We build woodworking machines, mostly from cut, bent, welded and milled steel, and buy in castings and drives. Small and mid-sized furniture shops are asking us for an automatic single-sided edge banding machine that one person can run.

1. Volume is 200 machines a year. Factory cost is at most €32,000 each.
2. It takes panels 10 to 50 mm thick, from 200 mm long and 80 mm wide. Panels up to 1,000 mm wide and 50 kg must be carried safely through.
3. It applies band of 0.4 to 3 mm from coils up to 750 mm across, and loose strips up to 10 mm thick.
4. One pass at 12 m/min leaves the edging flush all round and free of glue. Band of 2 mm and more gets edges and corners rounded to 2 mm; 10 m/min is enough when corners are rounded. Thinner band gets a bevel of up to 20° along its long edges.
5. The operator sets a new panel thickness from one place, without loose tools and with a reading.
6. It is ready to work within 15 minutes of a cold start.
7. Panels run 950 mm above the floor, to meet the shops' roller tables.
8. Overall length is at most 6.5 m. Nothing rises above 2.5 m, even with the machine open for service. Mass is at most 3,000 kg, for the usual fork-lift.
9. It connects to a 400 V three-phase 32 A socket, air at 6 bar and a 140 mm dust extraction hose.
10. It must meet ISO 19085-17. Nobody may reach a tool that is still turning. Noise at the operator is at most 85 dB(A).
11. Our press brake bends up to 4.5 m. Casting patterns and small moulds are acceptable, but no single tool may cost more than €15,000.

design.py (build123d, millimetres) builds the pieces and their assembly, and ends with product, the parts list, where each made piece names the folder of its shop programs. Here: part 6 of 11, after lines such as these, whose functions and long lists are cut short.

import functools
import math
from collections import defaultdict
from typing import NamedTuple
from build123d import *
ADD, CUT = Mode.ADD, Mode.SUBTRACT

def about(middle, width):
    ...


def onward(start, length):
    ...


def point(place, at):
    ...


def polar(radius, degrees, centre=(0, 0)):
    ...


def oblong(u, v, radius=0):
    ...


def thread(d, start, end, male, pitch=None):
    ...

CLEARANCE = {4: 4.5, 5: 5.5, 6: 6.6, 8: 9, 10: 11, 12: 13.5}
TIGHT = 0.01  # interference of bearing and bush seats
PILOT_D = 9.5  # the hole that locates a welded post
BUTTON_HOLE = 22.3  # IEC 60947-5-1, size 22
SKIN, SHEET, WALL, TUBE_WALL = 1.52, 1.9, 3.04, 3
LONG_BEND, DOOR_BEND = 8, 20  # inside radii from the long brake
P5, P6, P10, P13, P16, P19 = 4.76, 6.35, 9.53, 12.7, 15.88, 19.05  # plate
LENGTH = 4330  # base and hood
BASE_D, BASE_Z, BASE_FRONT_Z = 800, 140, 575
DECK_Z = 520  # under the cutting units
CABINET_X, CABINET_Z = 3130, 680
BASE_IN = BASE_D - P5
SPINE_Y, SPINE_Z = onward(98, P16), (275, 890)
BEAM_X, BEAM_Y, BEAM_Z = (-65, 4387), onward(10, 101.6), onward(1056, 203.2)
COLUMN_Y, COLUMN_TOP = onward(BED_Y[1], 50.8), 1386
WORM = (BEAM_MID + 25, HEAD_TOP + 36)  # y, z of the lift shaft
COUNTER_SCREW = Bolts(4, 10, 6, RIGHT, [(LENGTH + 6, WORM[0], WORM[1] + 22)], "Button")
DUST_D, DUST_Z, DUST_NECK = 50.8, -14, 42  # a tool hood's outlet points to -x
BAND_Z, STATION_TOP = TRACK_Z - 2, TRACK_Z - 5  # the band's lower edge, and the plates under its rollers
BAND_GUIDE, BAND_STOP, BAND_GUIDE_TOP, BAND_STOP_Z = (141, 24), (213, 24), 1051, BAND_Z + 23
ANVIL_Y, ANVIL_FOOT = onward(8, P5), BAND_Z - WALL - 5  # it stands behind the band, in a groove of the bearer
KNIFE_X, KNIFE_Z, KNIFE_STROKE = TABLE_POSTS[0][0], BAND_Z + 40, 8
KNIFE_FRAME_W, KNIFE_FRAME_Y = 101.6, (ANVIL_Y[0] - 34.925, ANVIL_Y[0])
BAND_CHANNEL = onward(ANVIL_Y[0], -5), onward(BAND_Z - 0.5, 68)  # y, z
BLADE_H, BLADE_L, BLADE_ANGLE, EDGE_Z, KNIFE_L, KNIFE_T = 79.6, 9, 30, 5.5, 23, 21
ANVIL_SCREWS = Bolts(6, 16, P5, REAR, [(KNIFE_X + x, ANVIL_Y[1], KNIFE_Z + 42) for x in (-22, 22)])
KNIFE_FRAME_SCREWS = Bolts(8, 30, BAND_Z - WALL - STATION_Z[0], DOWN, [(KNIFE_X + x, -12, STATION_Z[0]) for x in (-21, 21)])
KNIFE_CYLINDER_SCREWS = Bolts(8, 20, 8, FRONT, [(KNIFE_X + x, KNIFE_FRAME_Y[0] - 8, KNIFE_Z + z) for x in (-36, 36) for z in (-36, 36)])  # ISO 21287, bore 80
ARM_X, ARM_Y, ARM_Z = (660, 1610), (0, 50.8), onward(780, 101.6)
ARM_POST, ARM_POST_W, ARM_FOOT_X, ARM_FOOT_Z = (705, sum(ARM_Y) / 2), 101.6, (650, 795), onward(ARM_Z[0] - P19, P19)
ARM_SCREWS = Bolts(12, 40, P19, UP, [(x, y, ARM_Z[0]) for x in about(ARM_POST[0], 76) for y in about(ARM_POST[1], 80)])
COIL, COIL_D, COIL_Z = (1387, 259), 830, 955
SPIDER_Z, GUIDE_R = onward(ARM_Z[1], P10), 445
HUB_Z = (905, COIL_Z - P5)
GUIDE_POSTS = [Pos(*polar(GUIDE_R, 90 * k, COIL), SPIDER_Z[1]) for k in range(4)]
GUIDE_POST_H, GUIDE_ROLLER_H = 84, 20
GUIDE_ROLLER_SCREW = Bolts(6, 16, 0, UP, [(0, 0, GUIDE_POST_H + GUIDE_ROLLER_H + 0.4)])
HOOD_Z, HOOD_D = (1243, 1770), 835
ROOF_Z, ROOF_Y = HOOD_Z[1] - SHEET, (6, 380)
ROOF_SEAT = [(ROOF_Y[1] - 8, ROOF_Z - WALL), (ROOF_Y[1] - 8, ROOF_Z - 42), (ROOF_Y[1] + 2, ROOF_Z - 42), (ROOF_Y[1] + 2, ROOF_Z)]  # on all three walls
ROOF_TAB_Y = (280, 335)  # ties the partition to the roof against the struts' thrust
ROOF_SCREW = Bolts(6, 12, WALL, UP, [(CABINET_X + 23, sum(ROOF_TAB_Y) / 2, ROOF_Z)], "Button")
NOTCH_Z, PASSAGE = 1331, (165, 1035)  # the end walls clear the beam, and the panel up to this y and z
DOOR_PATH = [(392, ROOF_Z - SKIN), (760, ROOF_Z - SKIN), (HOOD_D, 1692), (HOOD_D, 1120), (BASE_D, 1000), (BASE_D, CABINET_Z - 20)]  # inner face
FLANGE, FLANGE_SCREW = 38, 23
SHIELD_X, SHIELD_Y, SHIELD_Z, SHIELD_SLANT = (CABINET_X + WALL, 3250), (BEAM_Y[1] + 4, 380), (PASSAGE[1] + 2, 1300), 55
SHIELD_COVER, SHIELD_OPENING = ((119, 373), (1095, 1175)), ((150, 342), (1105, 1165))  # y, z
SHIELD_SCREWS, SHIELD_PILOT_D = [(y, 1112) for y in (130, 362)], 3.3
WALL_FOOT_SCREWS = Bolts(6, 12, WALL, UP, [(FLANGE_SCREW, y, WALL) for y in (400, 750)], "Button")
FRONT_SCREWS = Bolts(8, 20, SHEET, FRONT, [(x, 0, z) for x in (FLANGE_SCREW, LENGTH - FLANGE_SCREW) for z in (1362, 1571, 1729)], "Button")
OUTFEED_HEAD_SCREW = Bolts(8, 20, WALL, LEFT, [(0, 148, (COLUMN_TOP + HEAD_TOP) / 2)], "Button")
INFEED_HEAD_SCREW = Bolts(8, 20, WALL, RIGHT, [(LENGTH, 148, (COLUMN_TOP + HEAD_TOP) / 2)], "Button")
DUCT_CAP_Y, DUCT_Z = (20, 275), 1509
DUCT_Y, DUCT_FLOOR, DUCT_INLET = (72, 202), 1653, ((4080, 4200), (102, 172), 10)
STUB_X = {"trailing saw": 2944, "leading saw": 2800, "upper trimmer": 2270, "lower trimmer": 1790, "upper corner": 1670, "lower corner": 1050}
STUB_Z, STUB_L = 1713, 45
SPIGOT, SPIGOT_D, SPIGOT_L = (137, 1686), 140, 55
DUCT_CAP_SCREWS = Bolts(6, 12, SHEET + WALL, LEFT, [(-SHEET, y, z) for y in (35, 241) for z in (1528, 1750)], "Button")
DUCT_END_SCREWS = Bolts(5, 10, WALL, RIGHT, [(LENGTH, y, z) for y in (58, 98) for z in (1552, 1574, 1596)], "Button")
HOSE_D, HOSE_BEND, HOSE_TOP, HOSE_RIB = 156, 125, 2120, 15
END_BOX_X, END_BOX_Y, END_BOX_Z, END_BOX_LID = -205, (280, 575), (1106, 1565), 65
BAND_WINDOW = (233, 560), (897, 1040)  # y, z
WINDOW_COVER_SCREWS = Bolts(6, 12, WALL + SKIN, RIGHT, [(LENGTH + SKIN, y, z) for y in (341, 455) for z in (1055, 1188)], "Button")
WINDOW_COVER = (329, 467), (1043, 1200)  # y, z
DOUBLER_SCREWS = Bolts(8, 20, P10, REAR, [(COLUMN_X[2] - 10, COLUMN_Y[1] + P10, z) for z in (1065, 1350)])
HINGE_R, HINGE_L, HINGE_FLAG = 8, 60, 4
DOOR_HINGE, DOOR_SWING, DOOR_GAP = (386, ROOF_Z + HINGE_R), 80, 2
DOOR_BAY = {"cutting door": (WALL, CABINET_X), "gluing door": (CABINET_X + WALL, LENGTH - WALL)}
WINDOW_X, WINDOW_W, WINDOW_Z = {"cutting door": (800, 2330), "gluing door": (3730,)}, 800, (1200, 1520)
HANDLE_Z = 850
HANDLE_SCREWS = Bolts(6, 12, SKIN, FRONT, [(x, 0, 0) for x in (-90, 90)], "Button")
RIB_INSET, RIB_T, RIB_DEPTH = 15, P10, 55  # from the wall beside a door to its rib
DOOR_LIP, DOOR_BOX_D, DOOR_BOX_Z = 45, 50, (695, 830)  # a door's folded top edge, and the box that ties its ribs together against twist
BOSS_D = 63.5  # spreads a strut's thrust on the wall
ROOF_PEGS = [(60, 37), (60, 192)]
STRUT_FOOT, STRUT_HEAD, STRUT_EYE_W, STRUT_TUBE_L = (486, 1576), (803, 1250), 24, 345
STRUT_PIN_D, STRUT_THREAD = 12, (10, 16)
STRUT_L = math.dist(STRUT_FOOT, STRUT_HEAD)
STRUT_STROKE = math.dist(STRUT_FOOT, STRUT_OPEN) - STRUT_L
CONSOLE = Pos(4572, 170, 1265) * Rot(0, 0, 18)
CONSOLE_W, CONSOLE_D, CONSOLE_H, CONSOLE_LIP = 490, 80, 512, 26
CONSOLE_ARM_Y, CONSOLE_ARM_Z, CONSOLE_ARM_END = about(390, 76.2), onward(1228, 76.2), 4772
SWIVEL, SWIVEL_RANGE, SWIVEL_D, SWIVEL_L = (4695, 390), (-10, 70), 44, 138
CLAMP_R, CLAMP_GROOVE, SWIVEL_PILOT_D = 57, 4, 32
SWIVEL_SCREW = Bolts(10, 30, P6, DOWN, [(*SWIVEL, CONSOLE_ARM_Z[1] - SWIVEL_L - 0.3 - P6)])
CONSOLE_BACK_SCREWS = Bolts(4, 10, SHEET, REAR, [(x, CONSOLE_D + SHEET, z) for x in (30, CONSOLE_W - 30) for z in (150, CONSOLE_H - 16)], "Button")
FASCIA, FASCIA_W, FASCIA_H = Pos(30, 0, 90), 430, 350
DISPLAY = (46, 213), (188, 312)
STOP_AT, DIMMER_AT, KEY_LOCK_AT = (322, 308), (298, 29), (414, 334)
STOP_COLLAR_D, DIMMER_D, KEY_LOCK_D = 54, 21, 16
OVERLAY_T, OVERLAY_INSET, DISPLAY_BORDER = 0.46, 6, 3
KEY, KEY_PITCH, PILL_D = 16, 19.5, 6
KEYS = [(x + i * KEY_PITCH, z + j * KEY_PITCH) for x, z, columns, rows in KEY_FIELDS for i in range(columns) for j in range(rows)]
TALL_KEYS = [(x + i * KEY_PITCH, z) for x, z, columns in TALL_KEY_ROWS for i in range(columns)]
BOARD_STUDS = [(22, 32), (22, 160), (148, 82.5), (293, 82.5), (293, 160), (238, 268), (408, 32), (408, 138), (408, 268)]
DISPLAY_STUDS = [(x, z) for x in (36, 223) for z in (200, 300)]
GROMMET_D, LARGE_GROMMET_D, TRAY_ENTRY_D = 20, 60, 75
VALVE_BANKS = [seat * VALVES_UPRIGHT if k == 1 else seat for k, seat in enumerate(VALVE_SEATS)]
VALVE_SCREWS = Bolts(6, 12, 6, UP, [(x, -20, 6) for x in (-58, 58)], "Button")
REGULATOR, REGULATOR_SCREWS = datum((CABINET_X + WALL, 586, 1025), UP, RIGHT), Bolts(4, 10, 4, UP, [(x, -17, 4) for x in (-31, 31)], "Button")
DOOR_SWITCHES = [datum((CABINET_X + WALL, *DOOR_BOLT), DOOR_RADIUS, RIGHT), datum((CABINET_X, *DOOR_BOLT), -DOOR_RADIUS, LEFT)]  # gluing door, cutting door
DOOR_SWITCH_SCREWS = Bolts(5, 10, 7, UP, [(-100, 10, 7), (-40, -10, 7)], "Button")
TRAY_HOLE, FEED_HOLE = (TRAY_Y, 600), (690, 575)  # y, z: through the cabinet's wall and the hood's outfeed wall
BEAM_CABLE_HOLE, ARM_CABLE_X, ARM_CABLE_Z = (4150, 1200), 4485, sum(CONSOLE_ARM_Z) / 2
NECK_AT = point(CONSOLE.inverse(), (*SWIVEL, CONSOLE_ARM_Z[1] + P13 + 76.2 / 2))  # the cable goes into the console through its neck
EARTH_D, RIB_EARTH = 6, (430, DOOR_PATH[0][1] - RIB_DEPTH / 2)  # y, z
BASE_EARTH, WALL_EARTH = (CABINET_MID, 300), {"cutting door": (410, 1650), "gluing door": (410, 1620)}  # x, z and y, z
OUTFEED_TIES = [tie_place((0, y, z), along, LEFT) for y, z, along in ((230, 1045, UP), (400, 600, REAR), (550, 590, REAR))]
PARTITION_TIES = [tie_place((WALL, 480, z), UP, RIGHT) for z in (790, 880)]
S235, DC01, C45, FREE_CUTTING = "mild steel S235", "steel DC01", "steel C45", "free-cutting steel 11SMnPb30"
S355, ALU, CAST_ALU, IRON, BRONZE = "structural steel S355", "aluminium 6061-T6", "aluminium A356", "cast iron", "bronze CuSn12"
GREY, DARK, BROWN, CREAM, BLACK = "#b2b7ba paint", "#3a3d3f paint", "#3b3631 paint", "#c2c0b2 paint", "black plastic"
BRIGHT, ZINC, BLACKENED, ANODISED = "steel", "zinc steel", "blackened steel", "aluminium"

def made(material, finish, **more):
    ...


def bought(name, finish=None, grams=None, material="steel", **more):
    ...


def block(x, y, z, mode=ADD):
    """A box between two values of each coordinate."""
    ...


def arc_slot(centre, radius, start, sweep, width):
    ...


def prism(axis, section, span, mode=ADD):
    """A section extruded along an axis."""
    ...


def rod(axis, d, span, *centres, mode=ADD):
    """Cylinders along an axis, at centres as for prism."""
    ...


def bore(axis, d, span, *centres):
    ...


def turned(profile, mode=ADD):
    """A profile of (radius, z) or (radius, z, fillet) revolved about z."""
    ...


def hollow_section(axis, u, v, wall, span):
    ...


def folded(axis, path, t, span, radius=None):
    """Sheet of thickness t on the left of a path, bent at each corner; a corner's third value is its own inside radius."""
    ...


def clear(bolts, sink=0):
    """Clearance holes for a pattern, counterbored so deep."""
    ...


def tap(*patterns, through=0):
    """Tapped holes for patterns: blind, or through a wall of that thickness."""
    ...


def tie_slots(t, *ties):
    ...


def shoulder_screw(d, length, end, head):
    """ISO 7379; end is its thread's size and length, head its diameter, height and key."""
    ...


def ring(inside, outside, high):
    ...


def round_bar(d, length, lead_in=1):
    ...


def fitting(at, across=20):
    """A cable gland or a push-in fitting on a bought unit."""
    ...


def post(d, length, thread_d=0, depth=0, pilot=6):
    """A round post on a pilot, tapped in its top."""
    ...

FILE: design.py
@made(S235, BLACKENED, threads=[thread(8, (*BAND_STOP, BAND_GUIDE_TOP), (*BAND_STOP, BAND_GUIDE_TOP - 15), False)])
def make_band_guide_bracket():
    (x, y), end, top = BAND_GUIDE, BAND_STOP[0] + 11, BAND_GUIDE_TOP
    with BuildPart() as bracket:
        prism("Y", [(x - 11, STATION_TOP), (x + 11, STATION_TOP), (x + 11, top - 15, 4), (end, top - 15), (end, top), (x - 11, top)], about(y, P19))
        bore("Z", 9.5, (STATION_TOP, top), BAND_GUIDE)
        bore("Z", 8, (STATION_TOP, top), BAND_STOP)
    return bracket.part


def clamp_lever(shank):
    with BuildPart() as lever:
        turned([(0, 0), (4, 0), (4, -shank), (7, -shank), (10, -shank - 26, 3), (0, -shank - 26)])
        prism("Y", [(0, -shank - 16), (72, -shank - 34, 3), (72, -shank - 43, 3), (0, -shank - 25)], about(0, 11))
    return lever.part


@bought("adjustable clamp lever M8 x 120", BLACK, 130, "zinc", threads=[thread(8, (0, 0, -30), (0, 0, 0), True)])
def make_guide_lever():
    return clamp_lever(120)


@bought("star knob 40 with stud M8 x 100", BLACK, 58, "bakelite", threads=[thread(8, (0, 0, 100), (0, 0, 0), True)])
def make_star_knob():
    with BuildPart() as knob:
        turned([(0, 0), (4, 0), (4, 100), (8, 100), (8, 106), (20, 108), (20, 118, 3), (0, 118)])
        bore("Z", 13, (106, 118), *[polar(22, 60 * k) for k in range(6)])
    return knob.part


@made("acetal (POM)", BLACK, threads=[thread(8, (0, 0, 10), (0, 0, 0), False)])
def make_band_stop():  # rides on the band's upper edge
    return ring(8, 44, 10)


@made(C45, BLACKENED)
def make_guillotine_frame():
    with BuildPart() as frame:
        block(about(KNIFE_X, KNIFE_FRAME_W), KNIFE_FRAME_Y, (BAND_Z - WALL, KNIFE_Z + 49))
        block(about(KNIFE_X, KNIFE_FRAME_W), *BAND_CHANNEL, CUT)
        prism("Y", oblong(about(KNIFE_X, KNIFE_T + 0.3), about(KNIFE_Z, BLADE_H + 0.4), 4.5), KNIFE_FRAME_Y, CUT)  # guides the knife
        tap(KNIFE_FRAME_SCREWS, KNIFE_CYLINDER_SCREWS, ANVIL_SCREWS)
    return frame.part


@made("wear steel 450 HB", BLACKENED)
def make_anvil():
    with BuildPart() as anvil:
        prism("Y", oblong(about(KNIFE_X, KNIFE_FRAME_W), (ANVIL_FOOT, KNIFE_Z + 49), 2), ANVIL_Y)
        clear(ANVIL_SCREWS)
    return anvil.part


KNIFE_BACK = ANVIL_Y[0] - KNIFE_STROKE - KNIFE_L
KNIFE_THREAD = (KNIFE_X, KNIFE_BACK, KNIFE_Z), (KNIFE_X, KNIFE_BACK - 14, KNIFE_Z)
KNIFE_CYLINDER, KNIFE_PORTS = "compact air cylinder ISO 21287, bore 80, stroke 8, 6 bar", (KNIFE_FRAME_Y[0] - 12, KNIFE_FRAME_Y[0] - 48)


def knife_blank():
    """The edge will lie along x; the body is behind it, toward +y."""
    with BuildPart() as blank:
        prism("Y", oblong(about(0, BLADE_H), about(0, KNIFE_T), 4.5), (0, KNIFE_L))
        block(about(0, BLADE_H), (0, BLADE_L), (-KNIFE_T, EDGE_Z), CUT)
        bore("Y", 12, onward(KNIFE_L, -11.5))
    return blank.part


@made("tool steel O1", BRIGHT, threads=[thread(12, (0, KNIFE_L, 0), (0, KNIFE_L - 8.8, 0), False)])
def make_guillotine_knife():
    with BuildPart() as knife:
        add(knife_blank())
        prism("X", [(0, EDGE_Z), polar(KNIFE_L, BLADE_ANGLE, (0, EDGE_Z)), (0, KNIFE_T)], about(0, 2 * BLADE_H), CUT)
    return knife.part


@bought("ROD M12x20")
def make_knife_stud():
    with BuildPart() as stud:
        rod("Z", 12, (-20, 0))
        chamfer(stud.edges().filter_by(GeomType.CIRCLE), 0.8)
    return stud.part


@bought(KNIFE_CYLINDER, ANODISED, 900, ALU)
def make_guillotine_cylinder():
    face = KNIFE_FRAME_Y[0]
    with BuildPart() as case:
        prism("Y", oblong(about(KNIFE_X, 96), about(KNIFE_Z, 96), 10), onward(face, -60))
        bore("Y", 20.05, onward(face, -20), (KNIFE_X, KNIFE_Z))
        bore("Y", 80, onward(face - 20, -14 - KNIFE_STROKE), (KNIFE_X, KNIFE_Z))
        clear(KNIFE_CYLINDER_SCREWS, 60)
        for y in KNIFE_PORTS:
            fitting(Pos(KNIFE_X, y, KNIFE_Z + 48), 14)
    return case.part


@bought(KNIFE_CYLINDER, "chrome", 280, threads=[thread(12, *KNIFE_THREAD, False)])
def make_guillotine_piston():
    back = KNIFE_FRAME_Y[0] - 34 - KNIFE_STROKE
    with BuildPart() as piston:
        rod("Y", 79.9, onward(back, 14), (KNIFE_X, KNIFE_Z))
        rod("Y", 20, (back, KNIFE_BACK), (KNIFE_X, KNIFE_Z))
        bore("Y", 12, onward(KNIFE_BACK, -18), (KNIFE_X, KNIFE_Z))
    return piston.part


@made(S235, GREY)
def make_magazine_post():
    with BuildPart() as pillar:
        block(*[about(at, ARM_POST_W) for at in ARM_POST], (CABINET_Z, ARM_FOOT_Z[0]))
        tap(ARM_SCREWS)
    return pillar.part


@made(S235, "#77797a paint")
def make_coil_arm():
    with BuildPart() as arm:
        hollow_section("X", ARM_Y, ARM_Z, P5, ARM_X)
    return arm.part


@made(S235, "#77797a paint")
def make_coil_arm_foot():
    with BuildPart() as plate:
        prism("Z", oblong(ARM_FOOT_X, about(ARM_POST[1], 112), 6), ARM_FOOT_Z)
        clear(ARM_SCREWS)
    return plate.part


@made(S235, "#77797a paint")
def make_coil_cross_arm():
    with BuildPart() as arm:
        hollow_section("Y", about(COIL[0], 50.8), ARM_Z, P5, (ARM_Y[1], COIL[1] + 50))
    return arm.part


@made(S235, "#77797a paint")
def make_coil_spider():
    with BuildPart() as spider:
        with BuildSketch(Plane.XY.offset(SPIDER_Z[0])):
            with Locations(COIL):
                for turn in (0, 90):
                    SlotCenterToCenter(2 * GUIDE_R, 30, rotation=turn)
                Circle(45)
        extrude(amount=P10)
        bore("Z", PILOT_D, SPIDER_Z, COIL, *[tuple(at.position)[:2] for at in GUIDE_POSTS])
    return spider.part


@made(S235, GREY)
def make_coil_spindle():
    seat, (z0, z1), top = 12.5 + TIGHT / 2, HUB_Z, COIL_Z + 28
    with BuildPart() as spindle:
        turned([(0, SPIDER_Z[1]), (15.875, SPIDER_Z[1]), (15.875, z0), (seat, z0), (seat, z1), (12.2, z1 + 2), (12.2, top, 2), (0, top)])  # bearing 6005
        rod("Z", PILOT_D - 0.1, onward(SPIDER_Z[1], -8))
    return spindle.part


@made(S235, "#4a484c paint")
def make_coil_hub():
    with BuildPart() as hub:
        rod("Z", 76.2, HUB_Z)
        bore("Z", 41, HUB_Z)
        for seat in (onward(HUB_Z[0], 12), onward(HUB_Z[1], -12)):
            bore("Z", 47 - TIGHT, seat)  # bearing 6005
        rims = hub.edges().filter_by(GeomType.CIRCLE).group_by(SortBy.RADIUS)[1].sort_by(Axis.Z)
        chamfer([rims[0], rims[-1]], 0.5)
    return hub.part


@made(S235, "#4a484c paint")
def make_coil_plate():
    return ring(48, COIL_D, P5)


@made(S235, GREY)
def make_guide_post():
    with BuildPart() as pillar:
        add(post(15.875, GUIDE_POST_H, pilot=8))
        rod("Z", 8.8, (0, GUIDE_ROLLER_SCREW.seats[0][2]))
        tap(GUIDE_ROLLER_SCREW)
    return pillar.part


@made("acetal (POM)", "white plastic")
def make_guide_roller():
    with BuildPart() as roller:
        turned([(4.5, 0), (25, 0, 5), (25, GUIDE_ROLLER_H, 5), (4.5, GUIDE_ROLLER_H)])
    return roller.part


# ---------------------------------------------------------------- Hood


def hood_wall(floor, front, front_flange=True):
    """A wall at x = 0 with the hood's rear outline and flanges toward +x; front lists its other corners, from the floor up."""
    foot, rear = (370, 780), [(y + SKIN, z + SKIN) for y, z in DOOR_PATH[1:-1]]
    back = [(rear[-1][0], CABINET_Z + 1), (BASE_IN - 1, CABINET_Z + 1), (BASE_IN - 1, floor)] if floor < CABINET_Z else [(rear[-1][0], floor)]
    prism("X", [*front, *ROOF_SEAT, *rear, *back, (foot[1] + 3, floor), (foot[1] + 3, floor + 10), (foot[0] - 3, floor + 10), (foot[0] - 3, floor)], (0, WALL))
    folded("Y", [(0, floor + 14), (0, floor), (FLANGE, floor)], WALL, foot)
    clear(WALL_FOOT_SCREWS.at(Pos(0, 0, floor)))
    bore("X", PILOT_D, (0, WALL), STRUT_FOOT)
    if front_flange:
        folded("Z", [(0, 14), (0, SHEET), (FLANGE, SHEET)], WALL, (NOTCH_Z, ROOF_Z - 4))
        tap(FRONT_SCREWS)


@made(S235, GREY)
def make_flange_strip():  # gives the front panel's screws their length of thread
    heights = [z for _, _, z in FRONT_SCREWS.seats]
    with BuildPart() as strip:
        block(about(0, 25.4), onward(SHEET + WALL, P6), (min(heights) - 16, max(heights) + 16))
        tap(FRONT_SCREWS.at(Pos(-FLANGE_SCREW, 0, 0)))
    return strip.part


def end_wall_front(floor):
    beam = BEAM_Y[1] + 3
    return [(PASSAGE[0], floor), PASSAGE, (beam, PASSAGE[1]), (beam, NOTCH_Z), (10, NOTCH_Z), (10, ROOF_Z - WALL)]


@made(DC01, GREY)
def make_hood_outfeed_wall():
    with BuildPart() as wall:
        hood_wall(DECK_Z, [(SPINE_Y[1] + 1, DECK_Z), (SPINE_Y[1] + 1, SPINE_Z[1] - 2), *end_wall_front(SPINE_Z[1] - 2)])
        bore("X", SPIGOT_D - 4, (0, WALL), SPIGOT)
        prism("X", oblong((END_BOX_Y[0] + 25, END_BOX_Y[1] - 25), (END_BOX_Z[0] + 25, END_BOX_Z[1] - 70), 10), (0, WALL), CUT)
        bore("X", LARGE_GROMMET_D, (0, WALL), FEED_HOLE)
        tie_slots(WALL, *OUTFEED_TIES)
        clear(OUTFEED_HEAD_SCREW)
        clear(DUCT_CAP_SCREWS)
    return wall.part


@made(DC01, GREY)
def make_hood_infeed_wall():
    x = onward(LENGTH, -WALL)
    with BuildPart() as wall:
        hood_wall(CABINET_Z, end_wall_front(CABINET_Z))
        mirror(about=Plane.YZ.offset(LENGTH / 2), mode=Mode.REPLACE)
        prism("X", oblong(*BAND_WINDOW, 4), x, CUT)
        prism("X", oblong((288, 348), (ARM_Z[0] - 2, ARM_Z[1] + 2), 4), x, CUT)  # coil arm
        prism("X", oblong((258, 378), (ARM_FOOT_Z[0] - 2, ARM_FOOT_Z[1] + 4), 2), x, CUT)  # its foot
        bore("X", 24, x, WORM)
        bore("X", GROMMET_D, x, (SWIVEL[1], ARM_CABLE_Z))  # console cable
        for screws in (INFEED_HEAD_SCREW, DUCT_END_SCREWS, WINDOW_COVER_SCREWS):
            clear(screws)
        tap(COUNTER_SCREW)
    return wall.part


@made(DC01, CREAM)
def make_partition():
    (y0, y1), top = ROOF_TAB_Y, ROOF_Z - WALL
    with BuildPart() as wall:
        hood_wall(CABINET_Z, [*end_wall_front(CABINET_Z)[:3], (BEAM_Y[1] + 3, DUCT_FLOOR), (DUCT_Y[1] + 1, DUCT_FLOOR), (DUCT_Y[1] + 1, top),
                              (y0 - 3, top), (y0 - 3, top - 10), (y1 + 3, top - 10), (y1 + 3, top)], False)
        folded("Y", [(FLANGE, top), (0, top), (0, top - 14)], WALL, ROOF_TAB_Y)
        own = Pos(-CABINET_X, 0, 0)
        bore("X", EARTH_D, (0, WALL), *WALL_EARTH.values())
        tie_slots(WALL, *PARTITION_TIES)
        tap(ROOF_SCREW.at(own), VALVE_SCREWS.at(own * VALVE_BANKS[0]), REGULATOR_SCREWS.at(own * REGULATOR), *[DOOR_SWITCH_SCREWS.at(own * at) for at in DOOR_SWITCHES])
    return wall.part


@made(DC01, CREAM)
def make_partition_shield():  # over the last pressure roller
    (x0, x1), (y0, y1), (z0, z1) = SHIELD_X, SHIELD_Y, SHIELD_Z
    heel, knee = x1 - SHIELD_SLANT, z0 + SHIELD_SLANT
    with BuildPart() as shield:
        folded("Y", [(x0, z0), (heel, z0), (x1, knee), (x1, z1), (x0, z1)], SHEET, (y0, y1 - 5))
        folded("Z", [(x1, y1 - 20), (x1, y1), (x0, y1)], SHEET, (knee + 5, z1 - 5))
        prism("Y", [(x0, z0), (heel, z0), (x1 - 10, knee - 10), (x1 - 10, knee + 10), (x0, knee + 10)], onward(y1, -SHEET))
        prism("X", oblong(*SHIELD_OPENING, 5), onward(x1, -SHEET), CUT)
        bore("X", SHIELD_PILOT_D, onward(x1, -SHEET), *SHIELD_SCREWS)
    return shield.part


@made(DC01, CREAM)
def make_shield_cover():  # comes off to clear chips from the shield
    with BuildPart() as cover:
        prism("X", oblong(*SHIELD_COVER, 3), onward(SHIELD_X[1], SKIN))
        bore("X", CLEARANCE[4], onward(SHIELD_X[1], SKIN), *SHIELD_SCREWS)
    return cover.part


@bought("TAPPING 4.2x9.5")
def make_tapping_screw():
    with BuildPart() as screw:
        turned([(0, -9.5), (0.4, -9.5), (2.1, -6.1), (2.1, 0), (4, 0), (4, 2), (2.6, 3.5), (0, 3.5)])
    return screw.part


@made(DC01, GREY)
def make_wall_cover():  # over the band's window
    with BuildPart() as cover:
        prism("X", oblong(*WINDOW_COVER, 3), onward(LENGTH, SKIN))
        clear(WINDOW_COVER_SCREWS)
    return cover.part


@made(S235, GREY)
def make_wall_doubler():  # welded behind the console arm, it takes the arm's load to the column
    x, y = LENGTH - WALL, COLUMN_Y[1]
    with BuildPart() as plate:
        folded("Z", [(x - 90, y), (x, y), (x, 472)], P10, (BAND_WINDOW[1][1] + 2, 1375), 15)
        bore("X", 40, onward(x, -P10), (SWIVEL[1], sum(CONSOLE_ARM_Z) / 2))
        tap(WINDOW_COVER_SCREWS)
        clear(DOUBLER_SCREWS)
    return plate.part


@made(DC01, GREY)
def make_roof():
    with BuildPart() as roof:
        folded("X", [(ROOF_Y[1], ROOF_Z - 40), (ROOF_Y[1], ROOF_Z), (ROOF_Y[0], ROOF_Z)], WALL, (0, LENGTH), 4)
        bore("Z", PILOT_D, onward(ROOF_Z, -WALL), *ROOF_PEGS)
        clear(ROOF_SCREW)
    return roof.part


@made(DC01, GREY)
def make_duct():
    (y0, y1), top = DUCT_Y, ROOF_Z - WALL
    with BuildPart() as duct:
        folded("X", [(y0, top), (y0, DUCT_FLOOR), (y1, DUCT_FLOOR), (y1, top)], SKIN, (WALL + P5, LENGTH - WALL - P5), LONG_BEND)
        bore("Y", DUST_D, onward(y1, -SKIN), *[(x, STUB_Z) for x in STUB_X.values()])
        prism("Z", oblong(*DUCT_INLET), onward(DUCT_FLOOR, SKIN), CUT)
    return duct.part


@bought("flanged duct spigot 50", GREY, 125, DC01)
def make_duct_stub():
    r = DUST_D / 2
    with BuildPart() as stub:
        turned([(r - 1, 0, 3), (50, 0), (50, SKIN), (r, SKIN, 2), (r, STUB_L), (r - 1, STUB_L)])
    return stub.part


def duct_end(x):
    """It runs back to the roof's rear flange, under the end hinge."""
    front, rear, low, top = DUCT_CAP_Y[0] - 5, ROOF_Y[1] - WALL, DUCT_Z - 5, ROOF_Z - WALL
    prism("X", [(front, low), (DUCT_CAP_Y[1] + 5, low), (rear, DUCT_FLOOR), (rear, top, 5), (front, top)], x)


@made(S235, GREY)
def make_duct_outlet_end():
    with BuildPart() as end:
        duct_end(onward(WALL, P5))
        prism("X", oblong((DUCT_Y[0] + SKIN, DUCT_Y[1] - SKIN), (DUCT_FLOOR + SKIN, SPIGOT[1] + SPIGOT_D / 2 - 2), LONG_BEND), onward(WALL, P5), CUT)
        tap(DUCT_CAP_SCREWS)
    return end.part


@made(S235, GREY)
def make_duct_blind_end():
    with BuildPart() as end:
        duct_end(onward(LENGTH - WALL, -P5))
        tap(DUCT_END_SCREWS)
    return end.part


@made(DC01, GREY)
def make_duct_cap():
    with BuildPart() as cap:
        prism("X", oblong((2, DUCT_CAP_Y[1]), (DUCT_Z, ROOF_Z), 2), (-SHEET, 0))
        bore("X", SPIGOT_D - 2 * SKIN, (-SHEET, 0), SPIGOT)
        clear(DUCT_CAP_SCREWS)
    return cap.part


@made(DC01, GREY)
def make_dust_spigot():
    return ring(SPIGOT_D - 2 * SKIN, SPIGOT_D, SPIGOT_L)


@bought("spiral extraction hose 140, polyurethane", "#c8703f plastic", 700, "TPU")
def make_dust_hose():  # its helix is drawn as rings
    cuff, bend = 45, math.pi / 2 * HOSE_BEND
    length = cuff + bend + HOSE_TOP - SPIGOT[1] - HOSE_BEND

    def section(s):
        turn = math.degrees(min(max(s - cuff, 0), bend) / HOSE_BEND)
        return Plane(Pos(0, HOSE_BEND, min(s, cuff)) * Rot(-turn, 0, 0) * Pos(0, -HOSE_BEND, max(s - cuff - bend, 0)))
    ribs = [(0, SPIGOT_D + 4), *[(cuff - 15 + k * HOSE_RIB / 2, HOSE_D if k % 2 else SPIGOT_D + 4) for k in range(int(2 * (length - 30) / HOSE_RIB))]]
    with BuildPart() as hose:
        for mode in (ADD, CUT):
            for s, d in ribs:
                with BuildSketch(section(s)):
                    Circle((d if mode == ADD else SPIGOT_D) / 2)
            loft(ruled=True, mode=mode)
    return hose.part


@bought("worm-drive hose clip 130 to 150", "stainless steel", 45)
def make_hose_clip():
    with BuildPart() as clip:
        add(ring(SPIGOT_D + 4, SPIGOT_D + 6, 12))
        block(about(0, 26), onward(SPIGOT_D / 2 + 2, 10), (0, 12))
    return clip.part


@made(DC01, GREY)
def make_front_panel():
    with BuildPart() as panel:
        folded("X", [(28, HOOD_Z[1]), (0, HOOD_Z[1]), (0, HOOD_Z[0])], SHEET, (0, LENGTH), 4)
        clear(FRONT_SCREWS)
    return panel.part


@made(DC01, GREY)
def make_end_box():
    (y0, y1), x = END_BOX_Y, END_BOX_X
    with BuildPart() as box:
        folded("Z", [(0, y1), (x, y1), (x, y0), (0, y0)], SHEET, (END_BOX_Z[0], END_BOX_Z[1] - SHEET))
    return box.part


@made(DC01, GREY)
def make_end_box_floor():
    (y0, y1), x = (END_BOX_Y[0] + SHEET, END_BOX_Y[1] - SHEET), END_BOX_X + SHEET
    with BuildPart() as floor:
        prism("Z", [(0, y0), (0, y1), (x, y1, 2), (x, y0, 2)], onward(END_BOX_Z[0], SHEET))
    return floor.part


@made(DC01, "#8d9296 paint")
def make_end_box_lid():
    (y0, y1), x, top = (END_BOX_Y[0] - SHEET, END_BOX_Y[1] + SHEET), END_BOX_X - SHEET, END_BOX_Z[1] + SHEET
    with BuildPart() as lid:
        folded("X", [(y1, top - END_BOX_LID), (y1, top), (y0, top), (y0, top - END_BOX_LID)], SHEET, (x + 5, 0))
        folded("Y", [(0, top), (x, top), (x, top - END_BOX_LID)], SHEET, (y0 + 5, y1 - 5))
    return lid.part


def door_handle(name):
    return Pos(sum(DOOR_BAY[name]) / 2, BASE_D, HANDLE_Z)


def hood_door(name):
    (x0, x1), ((y, top), *rest) = DOOR_BAY[name], DOOR_PATH
    with BuildPart() as door:
        folded("X", [(y, top - DOOR_LIP), (y, top, LONG_BEND), *rest], SKIN, (x0 + DOOR_GAP, x1 - DOOR_GAP), DOOR_BEND)
        for x in WINDOW_X[name]:
            prism("Y", oblong(about(x, WINDOW_W), WINDOW_Z, 30), onward(HOOD_D, SKIN), CUT)
        clear(HANDLE_SCREWS.at(door_handle(name)))
    return door.part


@made(DC01, GREY)
def make_cutting_door():
    return hood_door("cutting door")


@made(DC01, GREY)
def make_gluing_door():
    return hood_door("gluing door")


def door_box(name):
    """A channel from rib to rib, which the door's skin closes."""
    (x0, x1), (z0, z1), inset, front = DOOR_BAY[name], DOOR_BOX_Z, RIB_INSET + RIB_T, BASE_D - DOOR_BOX_D
    with BuildPart() as box:
        folded("X", [(BASE_D, z1), (front, z1), (front, z0), (BASE_D, z0)], SKIN, (x0 + inset, x1 - inset), LONG_BEND)
    return box.part


@made(DC01, GREY)
def make_cutting_door_box():
    return door_box("cutting door")


@made(DC01, GREY)
def make_gluing_door_box():
    return door_box("gluing door")


@made(S235, GREY)
def make_door_rib():
    (front, top), shoulder, upper, lower, knee, _ = DOOR_PATH
    deep, foot = RIB_DEPTH, DOOR_BOX_Z[0] - 4
    with BuildPart() as rib:
        prism("X", [(front, top, LONG_BEND + 1), (*shoulder, DOOR_BEND), (*upper, DOOR_BEND), (*lower, DOOR_BEND), (*knee, DOOR_BEND + SKIN), (BASE_D, foot), (BASE_D - deep, foot, 5), (BASE_D - deep, knee[1]),
                    (HOOD_D - deep, lower[1]), (HOOD_D - deep, upper[1] - 23, 20), (shoulder[0] - 23, top - deep, 20), (front, top - deep, 10)], about(0, RIB_T))
        for d, at in ((STRUT_THREAD[0], STRUT_HEAD), (EARTH_D, RIB_EARTH)):
            bore("X", d, about(0, RIB_T), at)
        bore("X", 24, about(0, RIB_T), (600, top - deep / 2))  # sling hole
    return rib.part


@made("PC", "clear")
def make_door_window():
    with BuildPart() as pane:
        prism("Y", oblong(about(0, WINDOW_W + 40), (WINDOW_Z[0] - 20, WINDOW_Z[1] + 20), 20), onward(HOOD_D, -6))
    return pane.part


@bought("bow handle 180, M6", BLACK, 90, "PA6", threads=HANDLE_SCREWS.threads())
def make_door_handle():
    with BuildPart() as handle:
        prism("Z", [(-100, SKIN), (-80, SKIN), (-80, 36, 8), (80, 36, 8), (80, SKIN), (100, SKIN), (100, 52, 22), (-100, 52, 22)], about(0, 22))
        tap(HANDLE_SCREWS)
    return handle.part


HINGE = "weld-on butt hinge 120 x 92 x 4, knuckle 16"


def hinge_half(side, *knuckles):
    """The barrel lies along x; the leaf's sole is HINGE_R under it."""
    leaf = onward(-HINGE_R, HINGE_FLAG)
    block(about(0, 2 * HINGE_L), (side * (HINGE_R + 0.5), side * 46), leaf)
    for x in knuckles:
        block(x, (0, side * 46), leaf)
        rod("X", 2 * HINGE_R - 0.4, x)


@bought(HINGE, GREY, 275, S235)
def make_hinge_pin_half():
    with BuildPart() as half:
        hinge_half(-1, *[(end * HINGE_L / 2, end * HINGE_L) for end in (-1, 1)])
        rod("X", 9, about(0, 2 * HINGE_L))
    return half.part


@bought(HINGE, GREY, 210, S235)
def make_hinge_eye_half():
    with BuildPart() as half:
        hinge_half(1, about(0, HINGE_L - 0.2))
        bore("X", 9.1, about(0, HINGE_L))
    return half.part


GAS_STRUT, LIGHT_STRUT = (f"gas strut 22/10, stroke 260, {force} N, with eyes 12" for force in (1050, 500))  # cutting door, gluing door


def strut_eye(z):
    rod("X", 22, about(0, STRUT_EYE_W), (0, z))
    bore("X", STRUT_PIN_D + 0.1, about(0, STRUT_EYE_W), (0, z))


def strut_tube():
    with BuildPart() as tube:
        turned([(0, 8), (5, 8), (5, 18), (11, 18, 2), (11, STRUT_TUBE_L, 2), (5.05, STRUT_TUBE_L), (5.05, STRUT_TUBE_L - 10), (9, STRUT_TUBE_L - 10), (9, 25), (0, 25)])
        strut_eye(0)
    return tube.part


def strut_rod():
    piston = STRUT_TUBE_L - 10 - STRUT_STROKE
    with BuildPart() as ram:
        turned([(0, piston - 12), (8.95, piston - 12), (8.95, piston), (5, piston), (5, STRUT_L - 8), (0, STRUT_L - 8)])
        strut_eye(STRUT_L)
    return ram.part


@bought(GAS_STRUT, "black paint", 380)
def make_strut_tube():
    return strut_tube()


@bought(GAS_STRUT, "chrome", 240)
def make_strut_rod():
    return strut_rod()


@bought(LIGHT_STRUT, "black paint", 380)
def make_light_strut_tube():
    return strut_tube()


@bought(LIGHT_STRUT, "chrome", 240)
def make_light_strut_rod():
    return strut_rod()


@bought("shoulder screw ISO 7379 12 x 25, M10, with locking patch", BLACKENED, 45, threads=[thread(STRUT_THREAD[0], (0, 0, 0), (0, 0, -STRUT_THREAD[1]), True)])
def make_strut_screw():
    return shoulder_screw(STRUT_PIN_D, STRUT_EYE_W + 1, STRUT_THREAD, (18, 9, 6))


@made(S235, GREY)
def make_strut_boss():
    return post(BOSS_D, RIB_INSET + RIB_T, STRUT_THREAD[0], STRUT_THREAD[1] + 5, pilot=1.4)


@made(S235, GREY)
def make_roof_peg():
    return post(12.7, 44, pilot=WALL)


# ---------------------------------------------------------------- Console

CLAMP_AT = polar(CLAMP_R, 0, SWIVEL)

ARM_TOP = CONSOLE_ARM_Z[1]


@made(S235, GREY, threads=[thread(8, (*CLAMP_AT, ARM_TOP - P5), (*CLAMP_AT, ARM_TOP), False)])
def make_console_arm():
    with BuildPart() as arm:
        hollow_section("X", CONSOLE_ARM_Y, CONSOLE_ARM_Z, P5, (LENGTH, CONSOLE_ARM_END))
        bore("Z", SWIVEL_D, CONSOLE_ARM_Z, SWIVEL)
        bore("Z", 8, CONSOLE_ARM_Z, CLAMP_AT)
        bore("Z", 9, onward(CONSOLE_ARM_Z[0], P5), CLAMP_AT)
        bore("Y", GROMMET_D, onward(CONSOLE_ARM_Y[1], -P5), (ARM_CABLE_X, ARM_CABLE_Z))
    return arm.part


@made(S235, GREY)
def make_swivel_housing():
    return ring(SWIVEL_D, 76.2, SWIVEL_L - 76.2)


@made(S235, GREY)
def make_swivel():
    with BuildPart() as plate:
        rod("Z", 140, onward(ARM_TOP, P13), SWIVEL)
        bore("Z", SWIVEL_PILOT_D, onward(ARM_TOP, P13), SWIVEL)
        prism("Z", arc_slot(SWIVEL, CLAMP_R, -SWIVEL_RANGE[1], SWIVEL_RANGE[1] - SWIVEL_RANGE[0], 8.2), onward(ARM_TOP, CLAMP_GROOVE), CUT)
    return plate.part


@made(S235, GREY)
def make_swivel_pin():
    with BuildPart() as pin:
        rod("Z", SWIVEL_D - 0.1, onward(ARM_TOP, -SWIVEL_L - 0.3), SWIVEL)
        chamfer(pin.edges().sort_by(Axis.Z)[0], 1)
        rod("Z", SWIVEL_PILOT_D - 0.1, onward(ARM_TOP, 9), SWIVEL)
        tap(SWIVEL_SCREW)
    return pin.part


@made(S235, GREY)
def make_swivel_washer():
    return ring(11, 57, P6)


@bought("adjustable clamp lever M8 x 90", BLACK, 120, "zinc", threads=[thread(8, (0, 0, -30), (0, 0, 0), True)])
def make_clamp_lever():
    return clamp_lever(86)


@made(S235, GREY)
def make_console_neck():
    x, y, z = point(CONSOLE.inverse(), (*SWIVEL, ARM_TOP + P13))
    with BuildPart() as neck:
        hollow_section("Y", about(x, 76.2), onward(z, 76.2), TUBE_WALL, (CONSOLE_D, y + 45))
    return neck.part


CONSOLE_PATH = [(CONSOLE_D, CONSOLE_H - CONSOLE_LIP), (CONSOLE_D, CONSOLE_H), (0, CONSOLE_H, 18), (0, 0), (CONSOLE_D, 0), (CONSOLE_D, CONSOLE_LIP)]


@made(DC01, "#c3c7ca paint")
def make_console_housing():
    x, _, z = FASCIA.position
    with BuildPart() as housing:
        folded("X", CONSOLE_PATH, SHEET, (0, CONSOLE_W))
        prism("Y", oblong((x + 6, x + FASCIA_W - 6), (z + 6, z + FASCIA_H - 6), 3), (0, SHEET), CUT)
        tap(CONSOLE_BACK_SCREWS)
    return housing.part


@made(S235, "#c3c7ca paint")
def make_console_bearer():  # carries the housing on the neck
    y = onward(CONSOLE_D, -P5)
    with BuildPart() as plate:
        block((SHEET, CONSOLE_W - SHEET), y, (CONSOLE_LIP, 160))
        bore("Y", GROMMET_D, y, NECK_AT[::2])
        tap(CONSOLE_BACK_SCREWS)
    return plate.part


@made(DC01, "#c3c7ca paint")
def make_console_side():
    y, z = (SHEET, CONSOLE_D - SHEET), (SHEET, CONSOLE_H - SHEET)
    with BuildPart() as side:
        prism("X", [(y[0], z[0], 2), (y[1], z[0], 2), (y[1], z[1], 2), (y[0], z[1], 18)], (0, SHEET))
    return side.part


@made(DC01, "#c3c7ca paint")
def make_console_back():
    with BuildPart() as back:
        prism("Y", oblong((4, CONSOLE_W - 4), (140, CONSOLE_H - 6), 4), onward(CONSOLE_D, SHEET))
        clear(CONSOLE_BACK_SCREWS)
    return back.part


def key_field(size):
    with BuildSketch() as keys:
        with Locations(*KEYS):
            Rectangle(size, size)
        with Locations(*TALL_KEYS):
            Rectangle(size, size + KEY_PITCH)
    return keys.sketch


@made("aluminium 5052-H32", "#34342f paint")
def make_fascia():
    y = (-WALL, 0)
    with BuildPart() as fascia:
        prism("Y", oblong((0, FASCIA_W), (0, FASCIA_H), 2), y)
        prism("Y", oblong(*DISPLAY, 2), y, CUT)
        prism("Y", key_field(KEY), y, CUT)
        bore("Y", BUTTON_HOLE, y, STOP_AT)
        bore("Y", 12.5, y, DIMMER_AT, KEY_LOCK_AT)
        bore("Y", 4, y, *BOARD_STUDS, *DISPLAY_STUDS)
    return fascia.part


@made("aluminium 5052-H32", "#34342f paint")
def make_fascia_overlay():  # hides the studs, and leaves a border round the fascia and the display
    y = onward(-WALL, -OVERLAY_T)
    with BuildPart() as overlay:
        prism("Y", oblong((OVERLAY_INSET, FASCIA_W - OVERLAY_INSET), (OVERLAY_INSET, FASCIA_H - OVERLAY_INSET), 2), y)
        prism("Y", oblong(*[(a - DISPLAY_BORDER, b + DISPLAY_BORDER) for a, b in DISPLAY], 2), y, CUT)
        prism("Y", key_field(KEY), y, CUT)
        for d, at in ((STOP_COLLAR_D, STOP_AT), (DIMMER_D, DIMMER_AT), (KEY_LOCK_D, KEY_LOCK_AT)):
            bore("Y", d + 0.4, y, at)
    return overlay.part


@bought("STUD M4x12")
def make_fascia_stud():
    return round_bar(4, 12, 0.3)
